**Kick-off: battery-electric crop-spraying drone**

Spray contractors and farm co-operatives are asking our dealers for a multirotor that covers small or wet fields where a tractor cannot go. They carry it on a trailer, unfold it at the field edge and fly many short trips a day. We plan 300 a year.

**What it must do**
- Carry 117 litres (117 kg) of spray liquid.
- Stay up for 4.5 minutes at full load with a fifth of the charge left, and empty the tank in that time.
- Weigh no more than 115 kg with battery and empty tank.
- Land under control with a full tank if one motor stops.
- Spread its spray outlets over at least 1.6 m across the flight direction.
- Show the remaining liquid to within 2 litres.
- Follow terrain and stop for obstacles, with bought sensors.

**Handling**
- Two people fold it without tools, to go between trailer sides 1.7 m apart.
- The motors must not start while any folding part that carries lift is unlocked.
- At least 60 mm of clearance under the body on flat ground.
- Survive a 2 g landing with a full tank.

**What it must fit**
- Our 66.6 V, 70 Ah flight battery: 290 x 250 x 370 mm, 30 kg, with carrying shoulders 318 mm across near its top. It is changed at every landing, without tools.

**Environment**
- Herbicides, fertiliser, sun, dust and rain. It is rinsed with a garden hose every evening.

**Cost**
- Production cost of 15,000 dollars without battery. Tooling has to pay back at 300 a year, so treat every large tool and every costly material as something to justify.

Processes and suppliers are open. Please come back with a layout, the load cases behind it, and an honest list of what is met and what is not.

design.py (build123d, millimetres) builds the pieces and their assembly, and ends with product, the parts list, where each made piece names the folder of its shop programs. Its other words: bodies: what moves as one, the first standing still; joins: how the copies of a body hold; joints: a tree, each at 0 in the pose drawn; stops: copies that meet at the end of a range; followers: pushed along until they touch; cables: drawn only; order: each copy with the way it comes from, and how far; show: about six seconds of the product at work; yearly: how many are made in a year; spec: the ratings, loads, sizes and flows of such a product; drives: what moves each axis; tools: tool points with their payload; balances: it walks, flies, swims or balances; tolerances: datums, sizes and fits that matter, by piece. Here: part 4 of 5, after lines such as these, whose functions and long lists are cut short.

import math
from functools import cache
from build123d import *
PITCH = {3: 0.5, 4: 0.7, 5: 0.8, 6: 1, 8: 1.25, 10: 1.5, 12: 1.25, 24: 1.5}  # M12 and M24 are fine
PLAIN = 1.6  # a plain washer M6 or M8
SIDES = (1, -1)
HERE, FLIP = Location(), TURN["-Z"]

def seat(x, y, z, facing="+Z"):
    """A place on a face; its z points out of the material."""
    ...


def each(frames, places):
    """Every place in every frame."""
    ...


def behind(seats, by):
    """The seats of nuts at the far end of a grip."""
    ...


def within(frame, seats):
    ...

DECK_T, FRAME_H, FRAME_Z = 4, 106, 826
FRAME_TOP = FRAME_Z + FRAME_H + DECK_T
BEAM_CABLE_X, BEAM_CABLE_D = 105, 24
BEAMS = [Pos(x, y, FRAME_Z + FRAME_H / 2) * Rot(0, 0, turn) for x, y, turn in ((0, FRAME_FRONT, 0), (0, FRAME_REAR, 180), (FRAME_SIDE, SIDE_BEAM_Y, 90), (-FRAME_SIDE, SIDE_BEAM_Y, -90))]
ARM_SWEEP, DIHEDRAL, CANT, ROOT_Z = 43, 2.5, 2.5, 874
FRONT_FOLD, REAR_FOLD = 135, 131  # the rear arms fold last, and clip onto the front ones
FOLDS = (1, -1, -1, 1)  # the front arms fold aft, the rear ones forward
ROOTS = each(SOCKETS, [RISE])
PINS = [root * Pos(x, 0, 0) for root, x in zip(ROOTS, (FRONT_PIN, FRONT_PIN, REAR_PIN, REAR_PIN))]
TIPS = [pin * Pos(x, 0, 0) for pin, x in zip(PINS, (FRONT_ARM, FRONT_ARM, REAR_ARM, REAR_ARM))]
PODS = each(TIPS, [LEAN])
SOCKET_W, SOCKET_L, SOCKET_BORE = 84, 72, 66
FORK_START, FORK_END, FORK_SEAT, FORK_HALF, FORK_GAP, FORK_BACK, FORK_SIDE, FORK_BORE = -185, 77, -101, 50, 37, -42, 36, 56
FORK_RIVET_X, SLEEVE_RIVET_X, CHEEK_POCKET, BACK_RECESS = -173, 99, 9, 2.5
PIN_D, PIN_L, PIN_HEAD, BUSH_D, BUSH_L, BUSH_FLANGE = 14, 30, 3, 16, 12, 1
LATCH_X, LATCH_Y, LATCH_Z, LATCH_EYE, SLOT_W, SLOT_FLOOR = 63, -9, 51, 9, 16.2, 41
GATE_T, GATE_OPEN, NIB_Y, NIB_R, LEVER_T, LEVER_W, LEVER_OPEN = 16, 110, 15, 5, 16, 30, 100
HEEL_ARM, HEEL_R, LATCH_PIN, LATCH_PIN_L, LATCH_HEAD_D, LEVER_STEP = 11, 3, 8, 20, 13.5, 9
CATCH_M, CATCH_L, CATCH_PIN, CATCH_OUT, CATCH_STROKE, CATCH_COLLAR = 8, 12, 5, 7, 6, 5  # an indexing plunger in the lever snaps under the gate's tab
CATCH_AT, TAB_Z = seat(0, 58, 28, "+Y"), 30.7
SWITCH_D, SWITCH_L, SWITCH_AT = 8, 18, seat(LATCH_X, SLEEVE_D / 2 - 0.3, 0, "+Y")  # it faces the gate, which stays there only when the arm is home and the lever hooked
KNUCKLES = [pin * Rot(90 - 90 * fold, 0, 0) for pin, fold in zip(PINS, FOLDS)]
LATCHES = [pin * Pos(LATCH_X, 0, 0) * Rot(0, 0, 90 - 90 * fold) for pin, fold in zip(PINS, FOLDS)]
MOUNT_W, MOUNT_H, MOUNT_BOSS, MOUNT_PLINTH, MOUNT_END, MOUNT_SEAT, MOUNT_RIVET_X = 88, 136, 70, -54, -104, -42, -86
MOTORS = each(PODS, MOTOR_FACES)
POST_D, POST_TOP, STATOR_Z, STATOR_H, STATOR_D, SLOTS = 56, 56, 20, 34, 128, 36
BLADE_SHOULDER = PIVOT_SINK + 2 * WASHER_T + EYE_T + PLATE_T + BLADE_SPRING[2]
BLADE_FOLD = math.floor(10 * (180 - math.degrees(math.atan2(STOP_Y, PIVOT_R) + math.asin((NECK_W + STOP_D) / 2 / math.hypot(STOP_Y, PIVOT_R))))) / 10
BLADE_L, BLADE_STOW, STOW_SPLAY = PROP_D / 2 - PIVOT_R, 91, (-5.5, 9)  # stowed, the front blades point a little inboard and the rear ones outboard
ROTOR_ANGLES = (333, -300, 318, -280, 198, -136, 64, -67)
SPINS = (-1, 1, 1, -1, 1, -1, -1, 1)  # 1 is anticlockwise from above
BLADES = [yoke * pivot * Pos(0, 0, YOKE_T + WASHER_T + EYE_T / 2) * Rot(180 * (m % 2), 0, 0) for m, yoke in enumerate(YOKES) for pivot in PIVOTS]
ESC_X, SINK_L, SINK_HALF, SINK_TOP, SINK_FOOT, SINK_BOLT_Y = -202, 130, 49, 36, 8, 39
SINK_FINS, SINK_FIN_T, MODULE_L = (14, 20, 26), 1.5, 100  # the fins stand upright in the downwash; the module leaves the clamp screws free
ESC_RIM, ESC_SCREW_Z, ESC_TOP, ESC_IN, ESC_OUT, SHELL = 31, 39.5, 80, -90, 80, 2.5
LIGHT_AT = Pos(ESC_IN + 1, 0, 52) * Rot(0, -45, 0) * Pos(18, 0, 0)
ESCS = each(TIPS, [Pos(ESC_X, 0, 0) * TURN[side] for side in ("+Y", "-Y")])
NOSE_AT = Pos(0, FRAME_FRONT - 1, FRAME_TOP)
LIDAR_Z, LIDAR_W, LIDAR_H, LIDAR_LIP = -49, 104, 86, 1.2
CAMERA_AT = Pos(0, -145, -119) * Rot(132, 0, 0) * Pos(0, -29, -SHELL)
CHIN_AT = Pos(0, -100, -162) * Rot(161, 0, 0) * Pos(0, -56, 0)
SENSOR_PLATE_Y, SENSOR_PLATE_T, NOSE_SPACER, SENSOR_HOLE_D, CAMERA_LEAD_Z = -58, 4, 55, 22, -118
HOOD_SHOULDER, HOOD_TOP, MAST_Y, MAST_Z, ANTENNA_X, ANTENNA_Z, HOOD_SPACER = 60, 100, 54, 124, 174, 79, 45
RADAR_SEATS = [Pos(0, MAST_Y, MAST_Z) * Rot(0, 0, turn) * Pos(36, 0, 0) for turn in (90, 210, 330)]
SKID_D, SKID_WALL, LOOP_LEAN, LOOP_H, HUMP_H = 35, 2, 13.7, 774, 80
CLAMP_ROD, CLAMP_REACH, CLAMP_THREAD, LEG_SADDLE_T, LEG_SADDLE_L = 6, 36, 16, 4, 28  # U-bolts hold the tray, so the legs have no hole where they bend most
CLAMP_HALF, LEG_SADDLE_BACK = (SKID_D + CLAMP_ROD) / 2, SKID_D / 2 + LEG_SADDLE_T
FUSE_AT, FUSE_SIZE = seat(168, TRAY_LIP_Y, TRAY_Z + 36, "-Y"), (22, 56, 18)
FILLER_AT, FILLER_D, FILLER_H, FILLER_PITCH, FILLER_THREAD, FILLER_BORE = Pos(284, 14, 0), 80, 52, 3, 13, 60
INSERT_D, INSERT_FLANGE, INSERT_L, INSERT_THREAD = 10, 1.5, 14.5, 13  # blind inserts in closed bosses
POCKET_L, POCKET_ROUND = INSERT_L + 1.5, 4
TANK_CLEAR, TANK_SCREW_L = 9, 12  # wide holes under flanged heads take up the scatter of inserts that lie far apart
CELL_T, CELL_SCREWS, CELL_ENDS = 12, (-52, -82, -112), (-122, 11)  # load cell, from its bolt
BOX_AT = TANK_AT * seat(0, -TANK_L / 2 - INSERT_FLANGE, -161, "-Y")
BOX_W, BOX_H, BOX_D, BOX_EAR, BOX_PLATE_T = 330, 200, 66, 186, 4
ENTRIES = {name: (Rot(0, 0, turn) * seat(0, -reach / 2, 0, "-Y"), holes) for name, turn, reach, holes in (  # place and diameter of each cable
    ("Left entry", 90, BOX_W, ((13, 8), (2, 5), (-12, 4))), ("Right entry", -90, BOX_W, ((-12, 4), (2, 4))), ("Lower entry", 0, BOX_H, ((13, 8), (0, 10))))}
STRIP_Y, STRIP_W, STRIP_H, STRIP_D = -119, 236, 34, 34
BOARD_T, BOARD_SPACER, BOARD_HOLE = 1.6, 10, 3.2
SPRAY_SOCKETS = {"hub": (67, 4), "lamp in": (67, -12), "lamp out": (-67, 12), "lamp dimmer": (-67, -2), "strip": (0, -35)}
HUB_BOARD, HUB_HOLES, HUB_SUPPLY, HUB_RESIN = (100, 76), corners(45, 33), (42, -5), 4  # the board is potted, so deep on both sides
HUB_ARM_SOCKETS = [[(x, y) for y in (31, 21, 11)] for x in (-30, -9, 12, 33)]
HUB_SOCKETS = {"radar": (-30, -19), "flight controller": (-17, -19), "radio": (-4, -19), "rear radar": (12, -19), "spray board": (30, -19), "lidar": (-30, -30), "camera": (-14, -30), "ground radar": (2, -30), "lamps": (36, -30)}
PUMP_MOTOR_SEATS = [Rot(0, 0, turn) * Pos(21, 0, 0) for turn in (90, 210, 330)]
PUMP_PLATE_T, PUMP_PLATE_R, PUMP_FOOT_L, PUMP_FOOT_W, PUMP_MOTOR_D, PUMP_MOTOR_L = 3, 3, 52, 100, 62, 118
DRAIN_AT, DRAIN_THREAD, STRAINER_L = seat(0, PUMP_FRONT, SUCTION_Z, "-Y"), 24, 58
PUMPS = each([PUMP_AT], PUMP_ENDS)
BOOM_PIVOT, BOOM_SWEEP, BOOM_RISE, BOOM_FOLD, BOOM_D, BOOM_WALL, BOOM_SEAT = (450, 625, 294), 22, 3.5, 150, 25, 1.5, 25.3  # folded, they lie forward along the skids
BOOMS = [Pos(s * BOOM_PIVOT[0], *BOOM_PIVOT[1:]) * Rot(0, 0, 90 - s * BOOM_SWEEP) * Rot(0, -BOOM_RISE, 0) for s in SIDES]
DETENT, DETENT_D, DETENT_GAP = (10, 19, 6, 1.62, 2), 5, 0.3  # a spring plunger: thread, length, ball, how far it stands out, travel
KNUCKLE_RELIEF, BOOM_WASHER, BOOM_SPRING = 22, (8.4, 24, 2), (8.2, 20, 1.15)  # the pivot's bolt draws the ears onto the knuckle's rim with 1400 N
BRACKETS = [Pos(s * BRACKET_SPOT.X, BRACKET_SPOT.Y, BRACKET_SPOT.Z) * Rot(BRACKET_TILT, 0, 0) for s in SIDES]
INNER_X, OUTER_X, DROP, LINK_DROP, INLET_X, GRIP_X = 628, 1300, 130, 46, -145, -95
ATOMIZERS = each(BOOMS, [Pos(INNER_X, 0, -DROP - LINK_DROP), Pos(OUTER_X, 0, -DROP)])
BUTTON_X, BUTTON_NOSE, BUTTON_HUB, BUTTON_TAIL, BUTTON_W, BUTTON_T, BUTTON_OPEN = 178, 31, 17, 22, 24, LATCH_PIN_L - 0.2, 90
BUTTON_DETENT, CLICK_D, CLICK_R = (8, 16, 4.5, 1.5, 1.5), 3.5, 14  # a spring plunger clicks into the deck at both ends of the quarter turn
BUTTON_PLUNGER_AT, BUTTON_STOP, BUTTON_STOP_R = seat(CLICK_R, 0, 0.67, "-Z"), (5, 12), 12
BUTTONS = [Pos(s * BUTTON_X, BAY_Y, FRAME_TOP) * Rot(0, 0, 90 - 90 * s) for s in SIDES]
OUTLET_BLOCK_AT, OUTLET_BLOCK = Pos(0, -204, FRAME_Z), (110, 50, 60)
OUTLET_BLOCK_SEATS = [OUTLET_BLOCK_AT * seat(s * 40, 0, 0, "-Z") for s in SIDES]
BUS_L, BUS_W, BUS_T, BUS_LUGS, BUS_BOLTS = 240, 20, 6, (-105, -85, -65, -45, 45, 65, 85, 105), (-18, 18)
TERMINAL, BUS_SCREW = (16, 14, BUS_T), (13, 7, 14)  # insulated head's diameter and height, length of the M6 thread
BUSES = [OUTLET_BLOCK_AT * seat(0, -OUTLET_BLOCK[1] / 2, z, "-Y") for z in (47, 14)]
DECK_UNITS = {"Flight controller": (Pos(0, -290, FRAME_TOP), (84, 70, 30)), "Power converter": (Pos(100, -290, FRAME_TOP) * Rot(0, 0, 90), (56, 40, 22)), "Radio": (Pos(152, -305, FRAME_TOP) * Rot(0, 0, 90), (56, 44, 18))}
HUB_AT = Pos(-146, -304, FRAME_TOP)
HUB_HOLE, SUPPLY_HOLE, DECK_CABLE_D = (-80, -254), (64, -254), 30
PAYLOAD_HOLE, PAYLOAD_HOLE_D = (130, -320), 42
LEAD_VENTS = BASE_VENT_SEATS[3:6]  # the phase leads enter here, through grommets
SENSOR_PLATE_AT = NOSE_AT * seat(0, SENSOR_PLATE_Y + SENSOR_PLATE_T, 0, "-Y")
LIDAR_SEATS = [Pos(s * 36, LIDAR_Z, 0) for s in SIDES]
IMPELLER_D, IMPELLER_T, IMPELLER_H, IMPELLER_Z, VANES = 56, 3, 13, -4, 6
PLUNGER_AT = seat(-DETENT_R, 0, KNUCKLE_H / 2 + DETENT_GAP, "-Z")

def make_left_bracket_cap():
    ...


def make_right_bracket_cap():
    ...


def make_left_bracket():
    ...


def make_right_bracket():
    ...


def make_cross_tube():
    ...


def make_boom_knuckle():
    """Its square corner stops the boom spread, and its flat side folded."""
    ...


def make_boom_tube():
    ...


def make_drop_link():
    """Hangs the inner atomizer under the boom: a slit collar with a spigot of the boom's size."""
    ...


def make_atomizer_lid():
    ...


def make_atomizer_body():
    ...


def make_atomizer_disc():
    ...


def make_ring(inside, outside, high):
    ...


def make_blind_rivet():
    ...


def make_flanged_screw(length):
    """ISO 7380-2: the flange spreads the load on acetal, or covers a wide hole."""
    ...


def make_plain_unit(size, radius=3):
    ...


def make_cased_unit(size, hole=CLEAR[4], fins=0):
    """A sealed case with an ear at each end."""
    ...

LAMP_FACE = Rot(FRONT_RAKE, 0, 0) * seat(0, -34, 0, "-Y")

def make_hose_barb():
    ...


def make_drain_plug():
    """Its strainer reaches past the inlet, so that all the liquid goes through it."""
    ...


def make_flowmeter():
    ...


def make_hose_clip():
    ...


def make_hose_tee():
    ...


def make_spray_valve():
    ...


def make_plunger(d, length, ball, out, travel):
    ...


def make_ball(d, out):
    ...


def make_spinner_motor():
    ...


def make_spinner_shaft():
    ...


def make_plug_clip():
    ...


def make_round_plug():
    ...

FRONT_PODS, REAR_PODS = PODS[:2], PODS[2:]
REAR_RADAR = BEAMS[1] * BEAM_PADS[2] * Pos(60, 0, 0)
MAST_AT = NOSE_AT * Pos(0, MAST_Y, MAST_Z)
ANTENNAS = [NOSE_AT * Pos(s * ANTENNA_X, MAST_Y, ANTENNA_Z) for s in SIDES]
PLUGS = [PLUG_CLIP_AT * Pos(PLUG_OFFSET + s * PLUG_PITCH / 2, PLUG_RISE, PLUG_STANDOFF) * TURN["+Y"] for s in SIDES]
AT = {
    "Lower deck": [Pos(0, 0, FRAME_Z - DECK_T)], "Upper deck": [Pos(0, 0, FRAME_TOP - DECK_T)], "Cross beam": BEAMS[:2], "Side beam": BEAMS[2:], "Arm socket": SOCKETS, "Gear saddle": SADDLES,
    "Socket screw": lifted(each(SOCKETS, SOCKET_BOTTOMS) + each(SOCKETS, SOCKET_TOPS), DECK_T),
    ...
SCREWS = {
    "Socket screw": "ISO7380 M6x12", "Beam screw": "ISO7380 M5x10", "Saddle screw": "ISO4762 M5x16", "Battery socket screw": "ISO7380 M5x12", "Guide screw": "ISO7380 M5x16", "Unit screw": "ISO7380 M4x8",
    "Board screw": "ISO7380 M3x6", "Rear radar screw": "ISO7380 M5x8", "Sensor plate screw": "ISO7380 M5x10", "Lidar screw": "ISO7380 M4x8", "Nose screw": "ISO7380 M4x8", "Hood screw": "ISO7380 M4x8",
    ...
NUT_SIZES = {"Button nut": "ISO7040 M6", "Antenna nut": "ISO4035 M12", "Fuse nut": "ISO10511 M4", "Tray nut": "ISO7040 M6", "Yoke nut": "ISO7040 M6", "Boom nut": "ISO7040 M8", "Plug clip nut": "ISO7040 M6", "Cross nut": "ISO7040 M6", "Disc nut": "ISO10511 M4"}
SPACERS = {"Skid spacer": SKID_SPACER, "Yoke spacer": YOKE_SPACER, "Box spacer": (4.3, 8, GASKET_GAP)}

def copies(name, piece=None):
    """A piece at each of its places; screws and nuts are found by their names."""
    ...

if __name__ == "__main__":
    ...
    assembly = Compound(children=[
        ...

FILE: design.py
        *copies("Hose barb", make_hose_barb()),  # Hose barb
        AT["Drain plug"][0] * make_drain_plug(),  # Drain plug-1
        AT["Fuse holder"][0] * make_cased_unit(FUSE_SIZE),  # Fuse holder-1
        *copies("Fuse screw"),  # Fuse screw
        *copies("Fuse nut"),  # Fuse nut
        AT["Payload plug"][0] * make_plain_unit((24, 38, 14)),  # Payload plug-1
        *copies("Round plug", make_round_plug()),  # Round plug
        AT["Plug clip"][0] * make_plug_clip(),  # Plug clip-1
        *copies("Plug clip screw"),  # Plug clip screw
        *copies("Plug clip nut"),  # Plug clip nut
        AT["Cross tube"][0] * make_cross_tube(),  # Cross tube-1
        *copies("Cross bolt"),  # Cross bolt
        *copies("Cross nut"),  # Cross nut
        AT["Flowmeter"][0] * make_flowmeter(),  # Flowmeter-1
        AT["Left bracket cap"][0] * make_left_bracket_cap(),  # Left bracket cap-1
        AT["Right bracket cap"][0] * make_right_bracket_cap(),  # Right bracket cap-1
        AT["Left bracket"][0] * make_left_bracket(),  # Left bracket-1
        AT["Right bracket"][0] * make_right_bracket(),  # Right bracket-1
        *copies("Cross washer", make_ring(6.4, 12, PLAIN)),  # Cross washer
        *copies("Bracket screw", make_flanged_screw(30)),  # Bracket screw
        *copies("Ball plunger", make_plunger(*DETENT)),  # Ball plunger
        *copies("Plunger ball", make_ball(*DETENT[2:4])),  # Plunger ball
        *copies("Boom knuckle", make_boom_knuckle()),  # Boom knuckle
        *copies("Boom tube", make_boom_tube()),  # Boom tube
        *copies("Boom rivet", make_blind_rivet()),  # Boom rivet
        *copies("Hose tee", make_hose_tee()),  # Hose tee
        *copies("Boom washer", make_ring(8.4, 16, PLAIN)),  # Boom washer
        *copies("Boom bolt"),  # Boom bolt
        *copies("Spring seat", make_ring(*BOOM_WASHER)),  # Spring seat
        *copies("Disc spring", make_ring(*BOOM_SPRING)),  # Disc spring
        *copies("Boom nut"),  # Boom nut
        *copies("Hose clip", make_hose_clip()),  # Hose clip
        *copies("Drop link", make_drop_link()),  # Drop link
        *copies("Link screw"),  # Link screw
        *copies("Atomizer body", make_atomizer_body()),  # Atomizer body
        *copies("Atomizer lid", make_atomizer_lid()),  # Atomizer lid
        *copies("Atomizer screw"),  # Atomizer screw
        *copies("Atomizer cross screw"),  # Atomizer cross screw
        *copies("Spray valve", make_spray_valve()),  # Spray valve
        *copies("Atomizer motor", make_spinner_motor()),  # Atomizer motor
        *copies("Atomizer shaft", make_spinner_shaft()),  # Atomizer shaft
        *copies("Atomizer disc", make_atomizer_disc()),  # Atomizer disc
        *copies("Disc nut"),  # Disc nut
    ])


# ---- The product

def names(piece, k=0, of=1):
    """The copies of a piece that belong to unit k of so many."""
    share = len(AT[piece]) // of
    return [f"{piece}-{k * share + n + 1}" for n in range(share)]


def place(copy):
    piece, number = copy.rsplit("-", 1)
    return AT[piece][int(number) - 1]


def point(frame, x=0, y=0, z=0):
    return [round(v, 3) for v in (frame * Pos(x, y, z)).position]


def way(frame, x=0, y=0, z=0):
    return [round(v, 6) for v in (frame * Pos(x, y, z)).position - frame.position]


def thread(at, m, depth, male=False, pitch=None):
    return {"male": male, "d": m, "pitch": pitch or PITCH[m], "from": point(at), "to": point(at, z=-depth)}


def made(name, material, finish, **more):
    return {name: {"folder": name.lower().replace(" ", "_"), "material": material, "finish": finish, **more}}


def bought(name, sold_as, grams, finish="black plastic", **more):
    return {name: {"bought": sold_as, "grams": grams, "finish": finish, **more}}


def spacer(name, m, length, stud, grams):
    return bought(name, f"hexagon spacer M{m} x {length}, male-female", grams, "stainless steel", threads=[thread(HERE, m, stud, True), thread(Pos(0, 0, length), m, min(12, length - 3))])


ALU, PROFILE, TOUGH, NYLON = "aluminium 6061-T6", "aluminium 6063-T6", "aluminium 7075-T6", "PA6-GF30"
ANODISED, CARBON, BLACK, GREY, YELLOW = "#2a2c33 anodised", "#2c2f3a anodised", "#1c1d20 plastic", "#4a4c54 plastic", "#f2d81c plastic"
BRIGHT = ("Cross bolt", "Collar screw", "Socket screw", "Beam screw", "Motor screw", "Cell bolt", "Board screw", "Atomizer screw")
MOTOR, RADAR = "frameless outrunner motor set 128 x 34, 36 slots, 45 rpm/V, 67 V, 10 kW peak", "brushless scanning motor with 77 GHz radar head, 12 V 10 W"
PLUNGER, SMALL_PLUNGER = (f"threaded spring plunger {size}, with ball and locking patch, stainless" for size in ("M10 x 19, 100 N", "M8 x 16, 50 N"))
BEARING = "sealed ball bearing 6004-2RS C3, 20 x 42 x 12"
CATCH = "spring indexing plunger M8 x 12 with knob, pin 5, stroke 6, 12 N, stainless"
PUMP_MOTOR, SPINNER = "brushless pump motor 67 V 300 W with driver and ceramic face seal, IP67", "brushless atomizer motor 67 V 200 W with driver and shaft seal, IP67"

PIECES = {
    **made("Lower deck", ALU, ANODISED), **made("Upper deck", ALU, ANODISED), **made("Cross beam", PROFILE, ANODISED), **made("Side beam", PROFILE, ANODISED), **made("Arm socket", ALU, ANODISED), **made("Gear saddle", PROFILE, ANODISED),
    **made("Battery latch", ALU, ANODISED), **made("Battery guide", "acetal (POM)", BLACK), **made("Bus bar", "copper", "#26272b paint"), **made("Hub board", "FR4", "green plastic"), **made("Spray board", "FR4", "green plastic"), **made("Sensor plate", ALU, ANODISED),
    **made("Nose", "ASA", YELLOW), **made("Hood", "ASA", YELLOW), **made("Radome", "ASA", "#141a24 plastic"), **made("Vent filter", "foam", BLACK),
    **made("Front stub", TOUGH, CARBON), **made("Rear stub", TOUGH, CARBON), **made("Front tube", TOUGH, CARBON), **made("Rear tube", TOUGH, CARBON),
    **made("Root collar", ALU, ANODISED), **made("Hinge fork", ALU, ANODISED), **made("Clamp gate", TOUGH, ANODISED), **made("Latch lever", ALU, "#d0232a anodised"),
    **made("Hinge sleeve", ALU, ANODISED), **made("Hinge pin", "stainless steel 420", "stainless steel"),
    **made("Motor mount", ALU, ANODISED), **made("Lead guard", "stainless steel 304", "stainless steel"), **made("Pod fairing", "ASA", "#6e6862 plastic"), **made("Arm clip", "acetal (POM)", BLACK), **made("Controller sink", PROFILE, ANODISED), **made("Controller cover", "ASA", GREY),
    **made("Motor base", ALU, ANODISED), **made("Motor bell", ALU, ANODISED), **made("Motor shaft", "stainless steel 420", "stainless steel"),
    **made("Propeller yoke", TOUGH, ANODISED), **made("Propeller plate", TOUGH, ANODISED), **made("Blade CCW", NYLON, BLACK), **made("Blade CW", NYLON, BLACK), **made("Blade underside CCW", NYLON, BLACK), **made("Blade underside CW", NYLON, BLACK),
    **made("Skid loop", ALU, "#26272b paint"), **made("Leg saddle", PROFILE, ANODISED), **made("Battery tray", "aluminium 5052-H32", ANODISED), **made("Yoke bar", ALU, "#26272b paint"), **made("Yoke post", ALU, "#26272b paint"), **made("Rear bar", ALU, "#26272b paint"),
    **made("Tank", "HDPE", "#e6e4dc plastic"),
    **made("Tank cap", "acetal (POM)", "#eeeeea plastic", threads=[thread(HERE, FILLER_D, FILLER_THREAD, False, FILLER_PITCH)]),
    **made("Cable bar", ALU, ANODISED), **made("Box plate", ALU, ANODISED), **made("Box gasket", "foam", BLACK), **made("Box cover", "ASA", "#26272c plastic"),
    **made("Pump body", "acetal (POM)", BLACK), **made("Pump plate", "stainless steel 316", "#26272b paint"), **made("Impeller", "acetal (POM)", BLACK),
    **made("Cross tube", ALU, ANODISED), **made("Boom tube", TOUGH, ANODISED), **made("Boom knuckle", ALU, ANODISED), **made("Drop link", "acetal (POM)", BLACK),
    **made("Left bracket", "acetal (POM)", "#2b2b2d plastic"), **made("Right bracket", "acetal (POM)", "#2b2b2d plastic"), **made("Left bracket cap", "acetal (POM)", "#2b2b2d plastic"), **made("Right bracket cap", "acetal (POM)", "#2b2b2d plastic"),
    **made("Atomizer body", NYLON, BLACK), **made("Atomizer lid", NYLON, BLACK), **made("Atomizer disc", "acetal (POM)", BLACK),

    **{name: {"bought": size, "material": "stainless steel 304", "finish": "stainless steel" if name in BRIGHT else "#303034 paint"} for name, size in (SCREWS | NUT_SIZES).items()},
    **bought("Inner ring", BEARING, 24, "steel"), **bought("Outer ring", BEARING, 45, "steel"),
    **bought("Bearing cap", "end cover 47 x 7, rubber on a steel cup", 12, "black rubber", material="rubber FKM"),
    **{name: {"bought": size, "material": "stainless steel 304", "finish": "stainless steel"} for name, size in (("Socket dowel", "ISO2338 8x16"), ("Button stop", "ISO2338 5x12"), ("Draw screw", "ISO4026 M10x16"))},
    **{name: {"bought": "sealed blind rivet 4.8 x 12", "grams": 2, "material": "stainless steel 304", "finish": "#303034 paint", "set": True} for name in ("Stub rivet", "Arm rivet", "Boom rivet")},
    **bought("Blade spring", "stainless wave spring 13 x 24, 3.5 free, 300 N at 1.7", 2, "blackened steel"), "Pin clip": {"bought": "DIN6799 12", "finish": "stainless steel"},
    **{name: {"bought": f"ISO7089 M{m}", "material": "stainless steel 304", "finish": "#303034 paint"} for name, m in (("Box washer", 4), ("Cross washer", 6), ("Tray washer", 6), ("Yoke washer", 6), ("Boom washer", 8))},
    **bought("Leg clamp", "U-bolt M6 for 35 mm tube", 30, "#303034 paint", material="stainless steel 304", threads=[thread(seat(CLAMP_THREAD - CLAMP_REACH, s * CLAMP_HALF, 0, "+X"), CLAMP_ROD, CLAMP_THREAD, True) for s in SIDES]),
    **bought("Cell shim", "pack of shim washers DIN 988 6.4 x 18, made up to 0 to 12 thick", 10, "stainless steel", material="stainless steel 304"),
    **bought("Spring seat", "large washer ISO 7093 8.4 x 24", 6.2, "blackened steel"), **bought("Disc spring", "disc spring washer 20 x 8.2 x 1, stainless", 2, "blackened steel"),
    **{name: {"bought": "round spacer {} x {} x {}".format(*size), "material": ALU, "finish": ANODISED} for name, size in SPACERS.items()},
    **bought("Terminal", "insulated plug-in power terminal 200 A with M6 stud", 9, threads=[thread(HERE, 6, TERMINAL[2], True)]), **bought("Bus screw", "screw M6 x 14 with insulated head", 5, threads=[thread(HERE, 6, BUS_SCREW[2], True)]),
    **bought("Cap gasket", "closed-cell FKM sponge gasket 64 x 74 x 3", 2, "black rubber", material="foam"), **bought("Vent valve", "snap-in umbrella vent valve for a 14 mm hole", 2, "black rubber", material="rubber FKM"),
    **bought("Breather", "snap-in breather membrane for a 16 mm hole", 2, "black rubber", material="rubber EPDM"), **bought("Hose tee", "Y fitting with union nuts for hoses of 14 and 10 mm", 18),
    **{name: {"bought": "split cable entry grommet", "grams": 7, "material": "rubber EPDM", "finish": "black rubber"} for name in ENTRIES},
    "Inner washer": {"bought": "NYLON M12", "finish": BLACK}, "Outer washer": {"bought": "NYLON M12", "finish": BLACK},
    "Pump seal": {"bought": "ORING 65x2.5", "material": "rubber FKM"}, "Outlet seal": {"bought": "ORING 33x3", "material": "rubber FKM"}, "Motor seal": {"bought": "ORING 52x2", "material": "rubber FKM"},
    **bought("Blade screw", "shoulder screw ISO 7379 12 x 30, M10", 50, "blackened steel", threads=[thread(Pos(0, 0, -BLADE_SHOULDER), 10, 16, True)]),
    **bought("Bracket screw", "flanged button head screw ISO 7380-2 M6 x 30", 7, "#303034 paint", material="stainless steel 304", threads=[thread(HERE, 6, 30, True)]),
    **{name: {"bought": f"flanged button head screw ISO 7380-2 M6 x {TANK_SCREW_L}", "grams": 4, "material": "stainless steel 304", "finish": "#303034 paint", "threads": [thread(HERE, 6, TANK_SCREW_L, True)]} for name in ("Box plate screw", "Cable bar screw", "Pump foot screw")},
    **{name: {"bought": "shoulder screw ISO 7379 8 x 20, M6", "grams": 15, "finish": "stainless steel", "threads": [thread(Pos(0, 0, -LATCH_PIN_L), 6, 11, True)]} for name in ("Latch screw", "Button screw")},
    **bought("Circlip", "circlip DIN 471 20 x 1.2", 1.5, "stainless steel", material="stainless spring steel 301"),
    **bought("Hinge bush", "flanged plain bearing 14 x 16 x 12", 6, "phosphor bronze", material="phosphor bronze"),
    **bought("Filler neck", "spin-weld filler neck M80 x 3", 80, "#e6e4dc plastic", material="HDPE", threads=[thread(Pos(0, 0, FILLER_H), FILLER_D, FILLER_THREAD, True, FILLER_PITCH)]),
    **bought("Filler basket", "filler strainer basket for a 60 mm neck, 30 mesh", 15, "#e6e4dc plastic", material="PP"), **bought("Outlet spigot", "spin-weld O-ring spigot for a 38 mm bore", 20, "#e6e4dc plastic", material="HDPE"),
    **bought("Hub resin", "silicone potting compound", 70, "black rubber", material="silicone"),
    **bought("Deck grommet", "open grommet for a 30 mm hole", 2, "black rubber", material="rubber EPDM"), **bought("Payload grommet", "open grommet for a 42 mm hole", 3, "black rubber", material="rubber EPDM"),
    **bought("Lead grommet", "open grommet for a 14 mm hole", 0.8, "black rubber", material="silicone"), **bought("Sensor grommet", "open grommet for a 22 mm hole", 1.4, "black rubber", material="rubber EPDM"),
    **bought("Tank insert", "blind knurled heat-set insert M6 with flange, for a 10 mm hole", 7, "stainless steel", threads=[thread(HERE, 6, INSERT_THREAD)]),
    **spacer("Nose spacer", 5, NOSE_SPACER, 6, 20), **spacer("Hood spacer", 4, HOOD_SPACER, DECK_T, 12), **spacer("Board spacer", 3, BOARD_SPACER, DECK_T, 1.5),
    **bought("Stator", MOTOR, 1150, "copper"), **bought("Magnet ring", MOTOR, 620, "#8b8b91 paint"),
    **bought("Power module", "potted field-oriented speed controller with plug-in terminals, 18 cells, 120 A, 200 A peak, CAN", 290),
    **bought("Red light", "sealed LED bar, red, 12 V 1.5 W", 8, "#e0484a plastic"), **bought("Green light", "sealed LED bar, green, 12 V 1.5 W", 8, "#48d89a plastic"),
    **bought("Arm switch", "flush inductive proximity switch 8 x 18, 12 V, 0.8 mm on aluminium, IP67", 5, "stainless steel"),
    **bought("Battery", "lithium-ion flight battery 18S 66.6 V 70 Ah with fuse, protection, thermistors, pre-charge and main switch", 30000, "#2c2c2e plastic"),
    **bought("Battery socket", "floating battery socket 100 V 800 A, 1600 A peak, with fuses for the avionics and payload", 450, threads=[*(thread(at, 5, 12) for at in within(OUTLET_BLOCK_AT, OUTLET_BLOCK_SEATS)), *(thread(at, 6, 10) for at in within(OUTLET_BLOCK_AT, each(BUSES, [Pos(x, 0, 0) for x in BUS_BOLTS])))]),
    **bought("Flight controller", "flight controller with two inertial units, barometer, compass and RTK receiver, 12 V 8 W, IP67", 240, "aluminium"),
    **bought("Power converter", "DC converter 36-90 V to 12 V 15 A in two separate outputs, the smaller on a backup cell, IP67", 130, "aluminium"), **bought("Radio", "data and video radio 2.4 GHz with Ethernet, 12 V 8 W, IP67", 70),
    **bought("Rear radar", "obstacle radar 77 GHz, 12 V 3 W, IP67", 160), **bought("Ground radar", "flat terrain radar 60 GHz, 12 V 2 W, IP67", 40), **bought("Camera", "flight camera with Ethernet, 12 V 2 W, IP67", 45),
    **bought("Lidar", "solid-state lidar with Ethernet, 12 V 10 W, IP67", 620, "#22171b plastic", threads=[thread(at, 4, 8) for at in behind(LIDAR_SEATS, 0)]),
    **bought("Radar base", RADAR, 190, "#141a24 plastic", threads=[thread(at, 4, 9) for at in behind(within(Pos(0, MAST_Y, MAST_Z), RADAR_SEATS), 0)]), **bought("Radar head", RADAR, 150, "green plastic"),
    **bought("RTK antenna", "helical RTK antenna with M12 stud", 35, "#141a24 plastic", threads=[thread(HERE, 12, 11, True, 1.75)]),
    **bought("Whip antenna", "whip antenna 2.4 GHz with M6 stud", 20, threads=[thread(HERE, 6, 9, True)]),
    **bought("Work lamp", "LED work lamp 12 V 18 W with tube saddle, IP67", 210, "#2a3142 plastic", threads=[thread(seat(0, -SKID_D / 2, 0, "+Y"), 8, 14)]),
    **bought("Load cell", "tension load cell 200 kg, IP67", 85, "#b8b8b4 paint", threads=[thread(Pos(0, 0, CELL_T), 6, CELL_T)]),
    **bought("Connector strip", "sealed twelve-way connector block 100 V, feed 60 A, 15 A a way", 210), **bought("Fuse holder", "sealed fuse holder with fuse 40 A 100 V", 40), **bought("Level sensor", "capacitive tank level switch 12 V, IP67", 25),
    **bought("Pump motor", PUMP_MOTOR, 630, threads=[thread(at, 4, 8) for at in behind(PUMP_MOTOR_SEATS, -PUMP_PLATE_T)]), **bought("Pump shaft", PUMP_MOTOR, 25, "stainless steel", threads=[thread(Pos(0, 0, IMPELLER_Z), 8, 10, True)]),
    **bought("Hose barb", "hose tail 10 mm, M12 x 1.25, with seal and union nut", 9, threads=[thread(HERE, 12, 9, True)]), **bought("Drain plug", "drain plug M24 x 1.5 with 50 mesh strainer and seal", 30, threads=[thread(HERE, DRAIN_THREAD, 12, True)]),
    **bought("Flowmeter", "two-channel electromagnetic flowmeter 12 V with tube clamp and union nuts", 240), **bought("Hose clip", "tube clip 25 mm with hose eye", 8),
    **bought("Ball plunger", PLUNGER, 7, "stainless steel", threads=[thread(HERE, *DETENT[:2], True)]), **bought("Plunger ball", PLUNGER, 1, "stainless steel"), **bought("Spray valve", "solenoid valve 12 V 4 W, normally closed, 6 mm bore, with union nut", 70),
    **bought("Button plunger", SMALL_PLUNGER, 4, "stainless steel", threads=[thread(HERE, *BUTTON_DETENT[:2], True)]), **bought("Button ball", SMALL_PLUNGER, 0.4, "stainless steel"),
    **bought("Safety catch", CATCH, 5, "stainless steel", threads=[thread(HERE, CATCH_M, CATCH_L, True)]), **bought("Catch pin", CATCH, 6, "stainless steel"),
    **bought("Atomizer motor", SPINNER, 160, "aluminium"), **bought("Atomizer shaft", SPINNER, 9, "stainless steel", threads=[thread(Pos(0, 0, 1), 4, 7, True)]),
    **bought("Payload plug", "keyed power plug pair 100 V 90 A", 20, YELLOW), **bought("Round plug", "keyed sealed inline plug pair, 6 poles", 30), **bought("Plug clip", "twin clip for 16 mm plugs", 14),
}

ARMS = ("front left", "front right", "rear left", "rear right")
ROTOR_NAMES = [f"{arm} {level} rotor" for arm in ARMS for level in ("upper", "lower")]
HANDS = ("left", "right")
DISCS = [f"{hand} {spot} disc" for hand in HANDS for spot in ("inner", "outer")]
BLADE_COPIES = [f"Blade {'CCW' if SPINS[b // 2] > 0 else 'CW'}-{sum(SPINS[n // 2] == SPINS[b // 2] for n in range(b + 1))}" for b in range(len(BLADES))]
UNDERSIDES = [copy.replace("Blade", "Blade underside") for copy in BLADE_COPIES]
BLADE_NAMES = [f"{rotor} blade {n}" for rotor in ROTOR_NAMES for n in (1, 2)]


def of_end(front, rear, k):
    """Arm k's copies of pieces that differ between the front and the rear arms."""
    return names(front if k < 2 else rear, k % 2, 2)


def share(pieces, k, of):
    return [copy for piece in pieces for copy in names(piece, k, of)]


def put(what, *direction, travel=60, frame=None):
    """Steps that bring copies in from a direction in their own frames, or in one that is given; screws and nuts come along their axes."""
    what, steps = names(what) if isinstance(what, str) else what, {}
    for copy in what:
        steps.setdefault(tuple(way(frame or place(copy), *(direction or (0, 0, 1)))), []).append(copy)
    return [{"put": group, "from": list(source), "travel": travel} for source, group in steps.items()]


def screw(*pieces, k=0, of=1):
    return [step for piece in pieces for step in put(names(piece, k, of), travel=float(SCREWS[piece].split("x")[1]) + 2 if piece in SCREWS else 16)]


def aside(name, first, steps, frame, *direction, travel=80):
    """A group that is built on its first copies and then brought in."""
    return [{"group": name, "steps": [{"put": first}, *steps]}, {"put": [f"@{name}"], "from": way(frame, *(direction or (0, 0, 1))), "travel": travel}]


bodies = {"frame": []}
joints, stops, followers, drives, joins, order = [], [], [], [], [], []


def hinge(name, on, members, at, axis, **more):
    bodies[name] = members
    joints.append({"name": name, "type": "hinge", "on": on, "moves": name, "at": point(at), "axis": way(at, *axis), **more})


def stop(joint, angles, *between):
    stops.extend({"joint": joint, "at": angle, "between": list(between)} for angle in angles)


def join(how, first, second):
    joins.extend([a, b, how] for n, a in enumerate(first) for b in [second[n * len(second) // len(first)]])


def unlatched(arm):
    return {f"{arm} catch": CATCH_STROKE, f"{arm} lever": LEVER_OPEN, f"{arm} gate": GATE_OPEN}


def stow(k):
    """The angles at which the four blades of arm k lie back along it."""
    angles = {}
    for m in (2 * k, 2 * k + 1):
        up = SIDES[m % 2]
        angles[ROTOR_NAMES[m]] = (90 + up * FOLDS[k] * STOW_SPLAY[k // 2] - ROTOR_ANGLES[m]) * up * SPINS[m] % 360
        angles |= {BLADE_NAMES[2 * m]: up * BLADE_STOW, BLADE_NAMES[2 * m + 1]: -up * BLADE_STOW}
    return angles


# Arms: lay the blades back, pull the catch, lift the lever, drop the gate, then fold the front arm and after it the rear one
for k, arm in enumerate(ARMS):
    n, fork = k + 1, f"Hinge fork-{k + 1}"
    hinge(f"{arm} lever", "frame", share(("Latch lever", "Draw screw", "Safety catch"), k, 4), LATCHES[k] * Pos(0, LATCH_Y, LATCH_Z), (1, 0, 0), range=[0, LEVER_OPEN], after={f"{arm} catch": CATCH_STROKE}, holds_by=[f"Catch pin-{n}", f"Clamp gate-{n}"])
    hinge(f"{arm} catch", f"{arm} lever", [f"Catch pin-{n}"], LATCHES[k] * CATCH_AT, (0, 0, 1), type="slide", range=[0, CATCH_STROKE], holds_by="hand")
    hinge(f"{arm} gate", "frame", [f"Clamp gate-{n}"], LATCHES[k] * Pos(0, LATCH_Y, -LATCH_Z), (-1, 0, 0), range=[0, GATE_OPEN], after={f"{arm} catch": CATCH_STROKE, f"{arm} lever": LEVER_OPEN}, holds_by=[f"Draw screw-{n}", f"Clamp gate-{n}"])
    members = share(("Hinge sleeve", "Hinge pin", "Pin clip", "Arm switch", "Arm rivet", "Motor mount", "Lead guard", "Controller sink", "Sink screw", "Power module", "Controller cover", "Cover screw", "Motor base", "Motor screw", "Lead grommet", "Stator", "Outer ring", "Bearing cap"), k, 4)
    stowed = {name: angle for j in (k % 2, k % 2 + 2) for name, angle in stow(j).items()}
    members += [copy for pair in (("Front tube", "Rear tube"), ("Red light", "Green light"), ("Pod fairing", "Arm clip"), ("Fairing screw", "Clip screw")) for copy in of_end(*pair, k)]
    first = {**unlatched(arm), **stowed} | ({**unlatched(ARMS[k - 2]), f"{ARMS[k - 2]} arm": FRONT_FOLD} if k > 1 else {})
    hinge(f"{arm} arm", "frame", members, KNUCKLES[k], (0, 0, 1), range=[0, REAR_FOLD if k > 1 else FRONT_FOLD], after=first, holds_by=[f"Clamp gate-{n}", f"Hinge sleeve-{n}"])
    stop(f"{arm} catch", [0, CATCH_STROKE], f"Catch pin-{n}", f"Safety catch-{n}")
    stop(f"{arm} lever", [0], f"Latch lever-{n}", f"Clamp gate-{n}")
    stop(f"{arm} lever", [LEVER_OPEN], f"Latch lever-{n}", fork)
    stop(f"{arm} gate", [0], f"Clamp gate-{n}", f"Hinge sleeve-{n}")
    stop(f"{arm} gate", [GATE_OPEN], f"Clamp gate-{n}", fork)
    stop(f"{arm} arm", [0], f"Hinge sleeve-{n}", fork)
    if k < 2:
        stop(f"{arm} arm", [FRONT_FOLD], f"Hinge sleeve-{n}", fork)
    else:
        stop(f"{arm} arm", [REAR_FOLD], f"Arm clip-{n - 2}", f"Front tube-{n - 2}")

# With a full tank the rotors hover at 1680 rpm and 24 N m; at 2200 rpm and 41 N m they lift 1.7 times that weight
for m, rotor in enumerate(ROTOR_NAMES):
    members = share(("Motor bell", "Magnet ring", "Motor shaft", "Inner ring", "Circlip", "Propeller yoke", "Yoke screw", "Propeller plate", "Blade spring", "Blade screw", "Inner washer", "Outer washer"), m, 8)
    hinge(rotor, f"{ARMS[m // 2]} arm", members, PODS[m // 2], (0, 0, SPINS[m]))
    drives.append({"joint": rotor, "by": [f"Stator-{m + 1}", f"Magnet ring-{m + 1}"], "rated": 25, "peak": 42, "speed": 13200})
    for b in (2 * m, 2 * m + 1):
        shells = [BLADE_COPIES[b], UNDERSIDES[b]]
        hinge(BLADE_NAMES[b], rotor, shells, BLADES[b], (0, 0, 1), range=[-BLADE_FOLD, BLADE_FOLD], holds_by=[f"Outer washer-{b + 1}", shells[m % 2]])
        stop(BLADE_NAMES[b], [-BLADE_FOLD, BLADE_FOLD], BLADE_COPIES[b], f"Propeller yoke-{m + 1}")

for k, (hand, side) in enumerate(zip(HANDS, SIDES)):
    members = share(("Boom knuckle", "Boom tube", "Boom rivet", "Hose clip", "Hose tee", "Drop link", "Link screw", "Atomizer body", "Atomizer lid", "Atomizer screw", "Atomizer cross screw", "Spray valve", "Atomizer motor"), k, 2)
    hinge(f"{hand} boom", "frame", members, BOOMS[k], (0, 0, -side), range=[0, BOOM_FOLD], holds_by=[f"Plunger ball-{k + 1}", f"Boom knuckle-{k + 1}"])
    hinge(f"{hand} detent", "frame", names("Plunger ball", k, 2), BOOMS[k] * PLUNGER_AT, (0, 0, -1), type="slide", range=[0, DETENT[4]])
    followers.append({"joint": f"{hand} detent", "between": [f"Plunger ball-{k + 1}", f"Boom knuckle-{k + 1}"], "toward": -1})
    stop(f"{hand} boom", [0, BOOM_FOLD], f"Boom knuckle-{k + 1}", f"{hand.title()} bracket-1")
    hinge(f"{hand} pump", "frame", share(("Pump shaft", "Impeller"), k, 2), PUMPS[k], (0, 0, -1))  # the drag tightens the impeller on its thread
    drives.append({"joint": f"{hand} pump", "by": [f"Pump motor-{k + 1}", f"Pump shaft-{k + 1}"], "rated": 0.3, "peak": 0.5, "speed": 54000})

for k, disc in enumerate(DISCS):
    hinge(disc, f"{HANDS[k // 2]} boom", share(("Atomizer shaft", "Atomizer disc", "Disc nut"), k, 4), ATOMIZERS[k], (0, 0, 1))
    drives.append({"joint": disc, "by": [f"Atomizer motor-{k + 1}", f"Atomizer shaft-{k + 1}"], "rated": 0.12, "peak": 0.25, "speed": 90000})

for k, hand in enumerate(HANDS):
    latch, click, ball = f"{hand} battery latch", f"{hand} battery click", f"Button ball-{k + 1}"
    hinge(latch, "frame", share(("Battery latch", "Button stop", "Button plunger"), k, 2), BUTTONS[k], (0, 0, 1), range=[0, BUTTON_OPEN], holds_by=[ball, "Upper deck-1"])
    hinge(click, latch, [ball], BUTTONS[k] * BUTTON_PLUNGER_AT, (0, 0, -1), type="slide", range=[0, BUTTON_DETENT[4]])
    followers.append({"joint": click, "between": [ball, "Upper deck-1"], "toward": -1})
    stop(latch, [0, BUTTON_OPEN], f"Button stop-{k + 1}", "Upper deck-1")

hinge("radar", "frame", ["Radar head-1"], MAST_AT, (0, 0, 1))
drives.append({"joint": "radar", "by": ["Radar base-1", "Radar head-1"], "rated": 0.03, "peak": 0.06, "speed": 5400})

STUBS, TUBES = names("Front stub") + names("Rear stub"), names("Front tube") + names("Rear tube")
BRACKET_CAPS, BRACKET_BODIES = ([f"{hand.title()} {part}-1" for hand in HANDS] for part in ("bracket cap", "bracket"))
GRIPPED = [copy for k in (1, 2) for copy in (f"Drop link-{k}", f"Boom tube-{k}")]
# The tubes, blade shells and magnet rings are bonded with epoxy, the power modules with thermal adhesive; the bearings are N7 in their seats and k5 on the shaft, drawn at its nominal size
for how, first, second in (
    ("glue", "Root collar", STUBS), ("glue", "Hinge fork", STUBS), ("glue", "Hinge sleeve", TUBES), ("glue", "Motor mount", TUBES), ("glue", "Arm switch", "Hinge sleeve"), ("press", "Hinge bush", "Hinge fork"),
    ("glue", "Arm socket", STUBS), ("stake", "Stub rivet", STUBS), ("stake", "Arm rivet", TUBES), ("stake", "Boom rivet", "Boom tube"), ("glue", "Lead guard", "Motor mount"),
    ("press", "Socket dowel", "Arm socket"), ("press", "Button stop", "Battery latch"), ("clamp", "Leg clamp", "Skid loop"), ("glue", "Hub resin", "Hub board"), ("rests", "Filler basket", "Filler neck"),
    ("glue", UNDERSIDES, BLADE_COPIES), ("clamp", "Controller sink", TUBES), ("glue", "Power module", "Controller sink"), ("glue", names("Red light") + names("Green light"), "Controller cover"),
    ("glue", "Stator", "Motor base"), ("glue", "Magnet ring", "Motor bell"), ("press", "Motor shaft", "Motor bell"), ("press", "Outer ring", "Motor base"), ("press", "Inner ring", "Motor shaft"), ("press", "Bearing cap", names("Motor base")[1::2]), ("snap", "Circlip", "Motor shaft"), ("snap", "Pin clip", "Hinge pin"),
    ("glue", "Camera", "Nose"), ("glue", "Ground radar", "Nose"), ("glue", "Vent filter", "Nose"), ("glue", "Box gasket", "Box plate"), ("glue", "Radome", "Radar base"), ("rests", "Battery", "Upper deck"),
    ("weld", "Yoke post", "Yoke bar"), ("weld", "Filler neck", "Tank"), ("weld", "Outlet spigot", "Tank"), ("press", "Tank insert", "Tank"),  # TIG; spin welds; heat-set
    ("clamp", BRACKET_CAPS, "Skid loop"), ("clamp", "Flowmeter", "Cross tube"), ("glue", "Boom knuckle", "Boom tube"),
    ("clamp", "Hose clip", "Boom tube"), ("clamp", ["Plug clip-1"] * 2, "Round plug"), ("clamp", "Drop link", "Boom tube"), ("clamp", "Atomizer body", GRIPPED),
):
    join(how, *(names(side) if isinstance(side, str) else side for side in (first, second)))

# The payload module is built first, and the airframe is lowered onto it
DOWN, OUT, IN = (0, 0, -1), (1, 0, 0), (-1, 0, 0)
order += [{"put": ["Battery tray-1"]}, *aside("yoke", ["Yoke bar-1"], put("Yoke post", *OUT), HERE, *DOWN), *put("Rear bar", *DOWN), *put("Yoke spacer", travel=30), *put("Yoke washer", travel=10), *screw("Yoke bolt", "Yoke nut")]
pump = put("Pump seal") + put("Hose barb") + put("Drain plug", travel=STRAINER_L + 2)
for k in range(2):
    steps = put(names("Motor seal", k, 2)) + put(share(("Pump motor", "Pump shaft"), k, 2)) + screw("Pump motor screw", k=k, of=2) + put(names("Impeller", k, 2))
    pump += aside(f"pump drive {k + 1}", names("Pump plate", k, 2), steps, PUMPS[k]) + screw("Pump screw", k=k, of=2)
cap = aside("cap", ["Tank cap-1"], put("Cap gasket", *DOWN, travel=30) + put("Vent valve", travel=12), HERE, travel=40)
tank = put("Tank insert", travel=POCKET_L + 2) + put("Filler neck") + put("Filler basket", travel=130) + put("Outlet spigot") + put("Outlet seal", travel=10) + put("Load cell") + screw("Cell screw") + put("Level sensor") + screw("Level sensor screw")
tank += cap + put("Cable bar") + screw("Cable bar screw") + aside("pump", ["Pump body-1"], pump, HERE, *DOWN) + screw("Pump foot screw")

tank += put("Box plate") + screw("Box plate screw") + put(names("Board spacer", 0, 2)) + put("Spray board") + screw("Board screw", k=0, of=2) + put("Connector strip") + screw("Strip screw") + put("Box gasket") + put("Box spacer")
tank += aside("box cover", ["Box cover-1"], put("Breather", travel=12) + [step for name in ENTRIES for step in put(name, 0, -1, 0, travel=30)], BOX_AT) + put("Box washer", travel=10) + screw("Box screw")
order += aside("tank", ["Tank-1"], tank, HERE, *DOWN, travel=220) + put("Cell shim", *OUT, travel=30) + screw("Cell bolt") + put("Leg saddle", *OUT, travel=20)
order += [step for k, s in enumerate(SIDES) for step in put(names("Skid loop", k, 2), s, 0, 0, travel=260, frame=HERE)] + put("Skid spacer", travel=36)
order += put("Leg clamp", *OUT) + put("Tray washer", travel=14) + [{"put": [nut], "path": [way(place(nut), z=30), [0, 0, 80]]} for nut in names("Tray nut")] + put("Work lamp", 0, -1, 0) + screw("Lamp bolt")
order += aside("cross tube", ["Cross tube-1"], put("Flowmeter", *OUT, travel=150) + put(BRACKET_CAPS[:1], *OUT) + put(BRACKET_CAPS[1:], *IN) + put("Cross washer", travel=40) + put("Cross bolt") + screw("Cross nut"), BRACKETS[0], 0, -1, 0, travel=30)
for k in range(2):
    order += put([BRACKET_BODIES[k]], 0, 1, 0, frame=BRACKETS[k], travel=80) + put(names("Bracket screw", k, 2), travel=75)

frame = put("Payload grommet", travel=10) + put("Arm socket") + put("Cross beam") + put("Side beam") + screw("Socket screw", k=0, of=2) + put(names("Beam screw")[:6], travel=12) + put("Gear saddle", *DOWN) + put("Saddle screw")
frame += put("Battery socket") + screw("Battery socket screw") + put("Bus bar", travel=20) + put("Bus screw", travel=16) + put("Terminal", travel=10) + put("Battery guide") + screw("Guide screw")
frame += put("Upper deck") + put("Deck grommet", travel=10) + screw("Socket screw", k=1, of=2) + put(names("Beam screw")[6:], travel=12) + put("Socket dowel", travel=18)  # decks and sockets are reamed together
order += aside("frame", ["Lower deck-1"], frame, HERE) + screw("Skid bolt")

for k in range(4):
    knuckle, unit = KNUCKLES[k], dict(k=k, of=4)
    order += put([STUBS[k]], *OUT, travel=80) + put(names("Root collar", k, 4), *OUT, travel=340) + screw("Collar screw", **unit) + put(names("Stub rivet", 2 * k, 8), travel=24)
    steps = [{"put": [bush], "path": [way(place(bush), z=-BUSH_L - 2), way(knuckle, y=80)]} for bush in names("Hinge bush", k, 4)]
    order += aside(f"fork {k + 1}", names("Hinge fork", k, 4), steps, knuckle, *OUT, travel=100) + put(names("Stub rivet", 2 * k + 1, 8), travel=16)
    steps = put(names("Hinge sleeve", k, 4), *IN, travel=110) + put(names("Motor mount", k, 4), *OUT, frame=knuckle, travel=80) + put(share(("Arm rivet", "Arm switch"), k, 4), travel=22)
    order += aside(f"arm {k + 1}", [TUBES[k]], steps, knuckle, 0, 1, 0, travel=100) + put(names("Hinge pin", k, 4), travel=34) + put(names("Pin clip", k, 4), *IN)
    order += put(names("Clamp gate", k, 4), 0, 1, 0) + put(names("Latch lever", k, 4)) + put(names("Latch screw", k, 4), travel=34)
    order += put(names("Draw screw", k, 4), travel=45) + put(share(("Safety catch", "Catch pin"), k, 4), travel=24)
    order += put(names("Controller sink", k, 4)) + put(names("Sink screw", k, 4)) + put(names("Power module", k, 4)) + put(names("Controller cover", k, 4)) + screw("Cover screw", **unit) + put(of_end("Red light", "Green light", k), travel=10)

for m in range(8):
    rings = list(zip(names("Outer ring", m, 8), names("Inner ring", m, 8)))
    steps = put(list(rings[0]), *DOWN) + put(list(rings[1])) + put(names("Lead grommet", m, 8), travel=10) + put(names("Stator", m, 8))
    steps += aside(f"rotor {m + 1}", names("Motor bell", m, 8), put(names("Motor shaft", m, 8), travel=100) + put(names("Magnet ring", m, 8), *DOWN, travel=100), MOTORS[m], travel=100) + put(names("Circlip", m, 8), *DOWN, travel=30)
    steps += put(names("Bearing cap", m // 2, 4), *DOWN, travel=12) if m % 2 else []
    order += aside(f"motor {m + 1}", names("Motor base", m, 8), steps, MOTORS[m], travel=40)
    order += [{"put": [copy], "path": [way(place(copy), z=40), way(place(copy), y=100)]} for copy in names("Motor screw", m, 8)]

order += put("Lead guard", travel=14) + put("Whip antenna", travel=12) + put("Pod fairing", *OUT, travel=90) + put("Fairing screw", travel=40) + [step for copy, pod in zip(names("Arm clip"), REAR_PODS) for step in put([copy], *OUT, frame=pod)] + put("Clip screw", travel=40)
order += [step for name in DECK_UNITS for step in put(name)] + screw("Unit screw") + put(names("Board spacer", 1, 2))
order += aside("hub", ["Hub board-1"], [{"put": ["Hub resin-1"], "in_place": "poured"}], HERE) + screw("Board screw", k=1, of=2) + put("Hood spacer")
order += put("Rear radar") + screw("Rear radar screw") + put("Nose spacer") + aside("sensors", ["Sensor plate-1"], put("Sensor grommet", travel=10) + put("Lidar") + screw("Lidar screw"), SENSOR_PLATE_AT) + screw("Sensor plate screw")
order += aside("nose", ["Nose-1"], put("Camera", *DOWN) + put("Ground radar") + put("Vent filter", 0, 1, 0, travel=120), HERE, 0, -1, 0, travel=180) + put("Nose screw", travel=80)
hood = put(["Radar base-1", "Radar head-1"]) + screw("Radar screw") + put("Radome", travel=130) + put("RTK antenna") + screw("Antenna nut")
order += aside("hood", ["Hood-1"], hood, HERE) + put("Hood screw", travel=70) + put("Plug clip", 0, 0, 1) + screw("Plug clip screw", "Plug clip nut") + put("Round plug", travel=40) + put("Payload plug")
order += put("Fuse holder") + screw("Fuse screw", "Fuse nut")

for k in range(2):
    steps = put(names("Boom knuckle", k, 2), *IN, travel=70) + put(names("Boom rivet", k, 2), travel=16)
    for copy in [*names("Hose clip", k, 2)[:2], f"Drop link-{k + 1}", *names("Hose clip", k, 2)[2:]]:
        steps += put([copy], *OUT, travel=OUTER_X)
    steps += screw("Link screw", k=k, of=2)
    for a in (2 * k, 2 * k + 1):
        steps += put(names("Atomizer body", a, 4), 0, -1, 0) + put(share(("Atomizer motor", "Atomizer shaft"), a, 4), 0, 1, 0) + put(names("Spray valve", a, 4), 0, 1, 0)
        steps += put(names("Atomizer lid", a, 4), 0, 1, 0) + put(share(("Atomizer screw", "Atomizer cross screw"), a, 4), travel=56) + put(names("Atomizer disc", a, 4), *DOWN, travel=20) + screw("Disc nut", k=a, of=4)
    order += aside(f"{HANDS[k]} boom", names("Boom tube", k, 2), steps, BOOMS[k], *OUT)
    order += screw("Boom washer", "Boom bolt", "Spring seat", "Disc spring", "Boom nut", k=k, of=2) + put(names("Hose tee", k, 2), *DOWN) + put(share(("Ball plunger", "Plunger ball"), k, 2), *DOWN, travel=30)

for m in range(8):
    order += put(names("Propeller yoke", m, 8)) + put(names("Yoke screw", m, 8), travel=50) + put(names("Inner washer", m, 8))
    for b in (2 * m, 2 * m + 1):
        order += aside(BLADE_NAMES[b], [BLADE_COPIES[b]], put([UNDERSIDES[b]], *DOWN, travel=30), MOTORS[m], travel=60)
    order += put(names("Outer washer", m, 8)) + put(names("Propeller plate", m, 8)) + put(names("Blade spring", m, 8)) + put(names("Blade screw", m, 8))
order += put("Battery", travel=360)
for k in range(2):
    order += aside(f"latch {k + 1}", names("Battery latch", k, 2), put(names("Button stop", k, 2), *DOWN, travel=12), HERE, travel=30)
order += put("Button screw", travel=34) + [{"put": names("Button nut"), "path": [[0, 0, -16], [0, 65, 0], [0, 0, -140]]}] + put(names("Button plunger") + names("Button ball"), *DOWN, travel=24)

# Rails. The battery's own switch makes and cuts them all, by its button or by the stop switch of the remote control; the aircraft has no stop button.
#   66.6 V, 24 A and 38 A peak: fuse holder (40 A), payload plug, connector strip, two pump motors and four atomizer motors, each with its own driver
#   12 V, 3 A, backed up: the power converter's own output for flight controller and radio, which no outside lead shares
#   12 V, 12 A: power converter, hub board, and through a resettable fuse each: radars, lidar, camera, lamps, arm lights, arm switches and the spray board with its valves, flowmeter, level sensor and load cells
#   Signals: a CAN lead with 12 V from the hub board to each power module, which feeds its arm light; Ethernet from lidar to flight controller and from camera to radio
#   The four arm switches see the shut gates, and must be closed to arm. The motors have no encoders or brakes
# The spray hoses stand among the cables; union nuts hold their ends
cables = []
RED, DARK = "#b3201c rubber", "black rubber"


def cable(d, *through, finish=DARK):
    cables.append({"d": d, "finish": finish, "through": list(through)})


def via(frame, at, heading=None, body="frame"):
    return [body, point(frame, *at), *([way(frame, *Vector(heading).normalized())] if heading else [])]


def world(*points):
    return [via(HERE, at) for at in points]


UP, AFT, AHEAD = (0, 0, 1), (0, 1, 0), (0, -1, 0)
BUS_FACE, HUB_TOP = OUTLET_BLOCK_AT.position.Y - OUTLET_BLOCK[1] / 2 - BUS_T - TERMINAL[1], BOARD_SPACER + BOARD_T + 7
SPRAY_TOP = BOX_PLATE_T + HUB_TOP


def hub(socket):
    return via(HUB_AT, (*HUB_SOCKETS.get(socket, socket), HUB_TOP), UP)


def box_side(socket, y):
    """In through the box's side to a socket of the spray board."""
    s = math.copysign(1, SPRAY_SOCKETS[socket][0])
    return [via(BOX_AT, (s * x, y, 16), (-s, 0, 0)) for x in (BOX_EAR + 6, BOX_W / 2 - 12)] + [via(BOX_AT, (s * 92, y, 40), (-s, 0, 0)), via(BOX_AT, (*SPRAY_SOCKETS[socket], SPRAY_TOP), DOWN)]


def to_root(k, y, z):
    """From the front of the frame into arm k's stub, in the lane y, z."""
    beside = [] if k < 2 else [via(HERE, (SIDES[k % 2] * 184 - y, along, ROOT_Z + z - 4), AFT) for along in (-225, 90)]
    return beside + [via(ROOTS[k], (-SOCKET_L - 6, y, z), OUT), via(ROOTS[k], (0, y, z), OUT), via(PINS[k], (FORK_RIVET_X, y, z), OUT), via(PINS[k], (FORK_SEAT, y, z), OUT)]


def to_module(k, side, y, z, swing):
    """Through the hinge and the tube, out of the mount's window and back into a speed controller."""
    arm = f"{ARMS[k]} arm"
    inside = [via(PINS[k], (x, y, z), OUT, arm) for x in (30, SLEEVE_RIVET_X)] + [via(TIPS[k], (x, y, z), OUT, arm) for x in (MOUNT_RIVET_X, -28)]
    back = [via(TIPS[k], (-3, y + side * 25, z), (0, side, 0), arm), via(TIPS[k], (-28, side * swing, z), IN, arm), via(TIPS[k], (ESC_X + ESC_OUT + 6, side * 45, z), IN, arm), via(TIPS[k], (ESC_X + MODULE_L / 2, side * 44, z), IN, arm)]
    return inside + back


def from_hub(k, lane):
    """From the hub board down through the upper deck, and across to arm k's side."""
    hole = Pos(*HUB_HOLE, FRAME_TOP) * Pos(4.2 * (k - 1.5), 4.2 * (lane - 1), 0)
    start = [hub(HUB_ARM_SOCKETS[k][lane]), via(hole, (-12 + 5 * k - (30 - 12 * k), -14 - 4 * lane, 44)), via(hole, (0, 0, 14), DOWN), via(hole, (0, 0, -8), DOWN)]
    return start + [via(HERE, (SIDES[k % 2] * 138, -258 - 5 * lane, 896 - 5 * lane), (SIDES[k % 2], 0, -0.3))]


for k, arm in enumerate(ARMS):
    hand = SIDES[k % 2]
    for j, side in enumerate(SIDES):
        for bus, z, finish in ((BUSES[0], 9, RED), (BUSES[1], -9, DARK)):
            lug = Pos(hand * BUS_LUGS[-1 - (k // 2 == 0) * 2 - j], BUS_FACE, bus.position.Z)
            turn = via(lug, (hand * 30, -36, 0), (hand, 0, 0)) if k > 1 else via(lug, (hand * 40, -40 + 6 * j, (ROOT_Z + z - bus.position.Z) / 2), (hand, 0.1, 0))
            cable(8, via(lug, (0, 0, 0), AHEAD), turn, *to_root(k, 9 * side, z), *to_module(k, side, 9 * side, z, 59), finish=finish)
        cable(4, *from_hub(k, j), *to_root(k, 0, -16 * side), *to_module(k, side, 0, -16 * side, 60))
        esc, motor, body = ESCS[2 * k + j], MOTORS[2 * k + j], f"{arm} arm"
        for lane, vent in zip((17, 24, 31), LEAD_VENTS):
            x, y = vent.position.X, vent.position.Y
            cable(6, via(esc, (MODULE_L / 2, -lane, 44), OUT, body), via(esc, (ESC_OUT + 6, -lane, 45), OUT, body), via(motor, (min(x - 20, -38), 53, lane - MOUNT_H / 2), OUT, body), via(motor, (x, y, -10), UP, body), via(motor, (x, y, STATOR_Z - 6), UP, body))
        cable(3, via(esc, (-MODULE_L / 2, 0, 43), IN, body), via(esc, (-69, 0, 50), (-0.4, 0, 1), body), via(esc * LIGHT_AT, (0, 0, 0), UP, body))
    cable(3, *from_hub(k, 2), *to_root(k, 0, 0), via(KNUCKLES[k], (LATCH_X - 18, 0, 0), OUT, f"{arm} arm"), via(KNUCKLES[k] * SWITCH_AT, (0, 0, -SWITCH_L), UP, f"{arm} arm"))

# Avionics under the hood and in the nose
FC, CONVERTER, RADIO = (at for at, size in DECK_UNITS.values())
cable(6, via(OUTLET_BLOCK_AT, (55, 0, 40), OUT), *world((84, -212, 885), (76, -238, 908)), via(Pos(*SUPPLY_HOLE, FRAME_TOP), (0, 0, -4), UP), via(Pos(*SUPPLY_HOLE, FRAME_TOP), (0, 0, 14), UP), *world((84, -256, 976)), via(CONVERTER, (22, 0, 22), DOWN), finish=RED)
for n, (d, socket, target) in enumerate(((5, HUB_SUPPLY, via(CONVERTER, (-10, 0, 22), DOWN)), (4, "flight controller", via(FC, (-30, 0, 30), DOWN)), (4, "radio", via(RADIO, (0, 0, 18), DOWN)))):
    cable(d, hub(socket), *world((-80, -314 + 12 * n, 986)), *(world((60, -308 + 6 * n, 988), (target[1][0] - 22, target[1][1], 980)) if n != 1 else []), target)
cable(5, hub("radar"), *world((-140, -324, 980), (-70, -322, 1000)), via(MAST_AT, (0, 0, -20), UP), via(MAST_AT, (0, 0, 0), UP))
cable(4, via(CONVERTER, (8, 12, 22), UP), *world((60, -282, 984)), via(FC, (30, 8, 30), DOWN), finish=RED)
cable(4, via(CONVERTER, (8, -12, 22), UP), *world((134, -292, 976)), via(RADIO, (8, 0, 18), DOWN), finish=RED)
cable(4, via(SENSOR_PLATE_AT, (5, LIDAR_Z + 5, SENSOR_PLATE_T), DOWN), via(NOSE_AT, (10, -28, -20), UP), via(NOSE_AT, (10, -20, 24)), *world((8, -340, 984)), via(FC, (6, -24, 30), DOWN))
cable(4, via(NOSE_AT * CAMERA_AT, (6, 0, -18), DOWN), via(SENSOR_PLATE_AT, (6, CAMERA_LEAD_Z, 8), DOWN), via(NOSE_AT, (30, -26, -80), UP), via(NOSE_AT, (50, -22, 10)), *world((110, -350, 972)), via(RADIO, (-18, 0, 18), DOWN))
for s, antenna in zip(SIDES, ANTENNAS):
    cable(3, via(antenna, (0, 0, -11), DOWN), *world((s * 150, -326, 986), (s * 60, -322, 980)), via(FC, (s * 28, -28, 30), DOWN))
for n, (x, z, target) in enumerate(((0, LIDAR_Z, [via(SENSOR_PLATE_AT, (0, LIDAR_Z, SENSOR_PLATE_T), UP)]), (0, CAMERA_LEAD_Z, [via(SENSOR_PLATE_AT, (0, CAMERA_LEAD_Z, 8), UP), via(NOSE_AT * CAMERA_AT, (0, 0, -18), UP)]), (0, -150, [via(NOSE_AT * CHIN_AT, (0, 0, -12), UP), via(NOSE_AT * CHIN_AT, (0, 0, 0), UP)]))):
    cable(4, hub(("lidar", "camera", "ground radar")[n]), *world((-130 + 14 * n, -360, 974)), via(NOSE_AT, (-50 + 12 * n, -26, 5), (0.4, -0.2, -1)), via(NOSE_AT, (x - 12, -28, z + 18)), *target)
hole = Pos(*HUB_HOLE, FRAME_TOP)
way_down = lambda n: [hub(("rear radar", "spray board", "lamps")[n]), via(hole, (-8, -30, 46)), via(hole, (-6 + 4 * n, 8.5, 14), DOWN), via(hole, (-6 + 4 * n, 8.5, -8), DOWN)]
cable(4, *way_down(0), *world((-150, -235, 905)), via(HERE, (-196, -190, 905), AFT), via(HERE, (-190, 80, 905)), *world((-116, 146, 890)), via(BEAMS[1], (BEAM_CABLE_X, 14, 0), AHEAD), via(BEAMS[1], (BEAM_CABLE_X, -4, 0), AHEAD), via(BEAMS[1], (84, -20, -8)), via(REAR_RADAR, (54, 14, 14), IN))

# Down the front left leg: payload supply, its CAN lead, the lamps and the whip antennas
drop = Pos(*PAYLOAD_HOLE, FRAME_Z)
cable(8, via(OUTLET_BLOCK_AT, (55, 0, 20), OUT), *world((130, -226, 852), (146, -285, 864)), via(drop, (-9, 0, 0), DOWN), *world((146, -368, 745)), via(FUSE_AT, (0, FUSE_SIZE[1] / 2, 9), AHEAD), finish=RED)
cable(8, via(FUSE_AT, (0, -FUSE_SIZE[1] / 2, 9), AHEAD), *(via(AT["Payload plug"][0], (0, y, 7), AHEAD) for y in (19, 2)), finish=RED)
cable(8, *(via(AT["Payload plug"][0], (0, y, 7), AHEAD) for y in (-2, -19)), *world((240, -380, 470)), *box_side("hub", 13)[:2], via(BOX_AT, (96, -40, 30), (-0.5, -1, 0)), via(BOX_AT, (13, -88, 16), AHEAD), via(BOX_AT, (13, STRIP_Y + STRIP_H / 2, 16), AHEAD), finish=RED)
for n, plug in enumerate(PLUGS):
    cable(5, *way_down(1 + n), *world((-50, -290 - 8 * n, 900), (90, -318 - 8 * n, 886)), via(drop, (4, 6 - 12 * n, 0), DOWN), *world((196 - 24 * n, -362 - 8 * n, 768)), via(plug, (0, 0, 42), DOWN))
    cable(5, via(plug, (0, 0, -42), DOWN), *([*world((222, -374, 520), (240, -356, 446)), *box_side("hub", 2)] if n == 0 else [*world((246, -404, 560)), via(AT["Work lamp"][0] * LAMP_FACE, (0, 52, 17), AHEAD)]))
cable(4, via(AT["Work lamp"][0], (-29, -46, -30), IN), *world((222, -392, 372)), *box_side("lamp in", -12))
for socket, y, low in (("lamp out", 12, 10), ("lamp dimmer", -2, -22)):
    cable(4, *[[body, at, [-v for v in heading]] for body, at, heading in box_side(socket, y)[::-1]], *world((-236, -376, 424 + y)), via(AT["Work lamp"][1], (29, -44, low), IN))
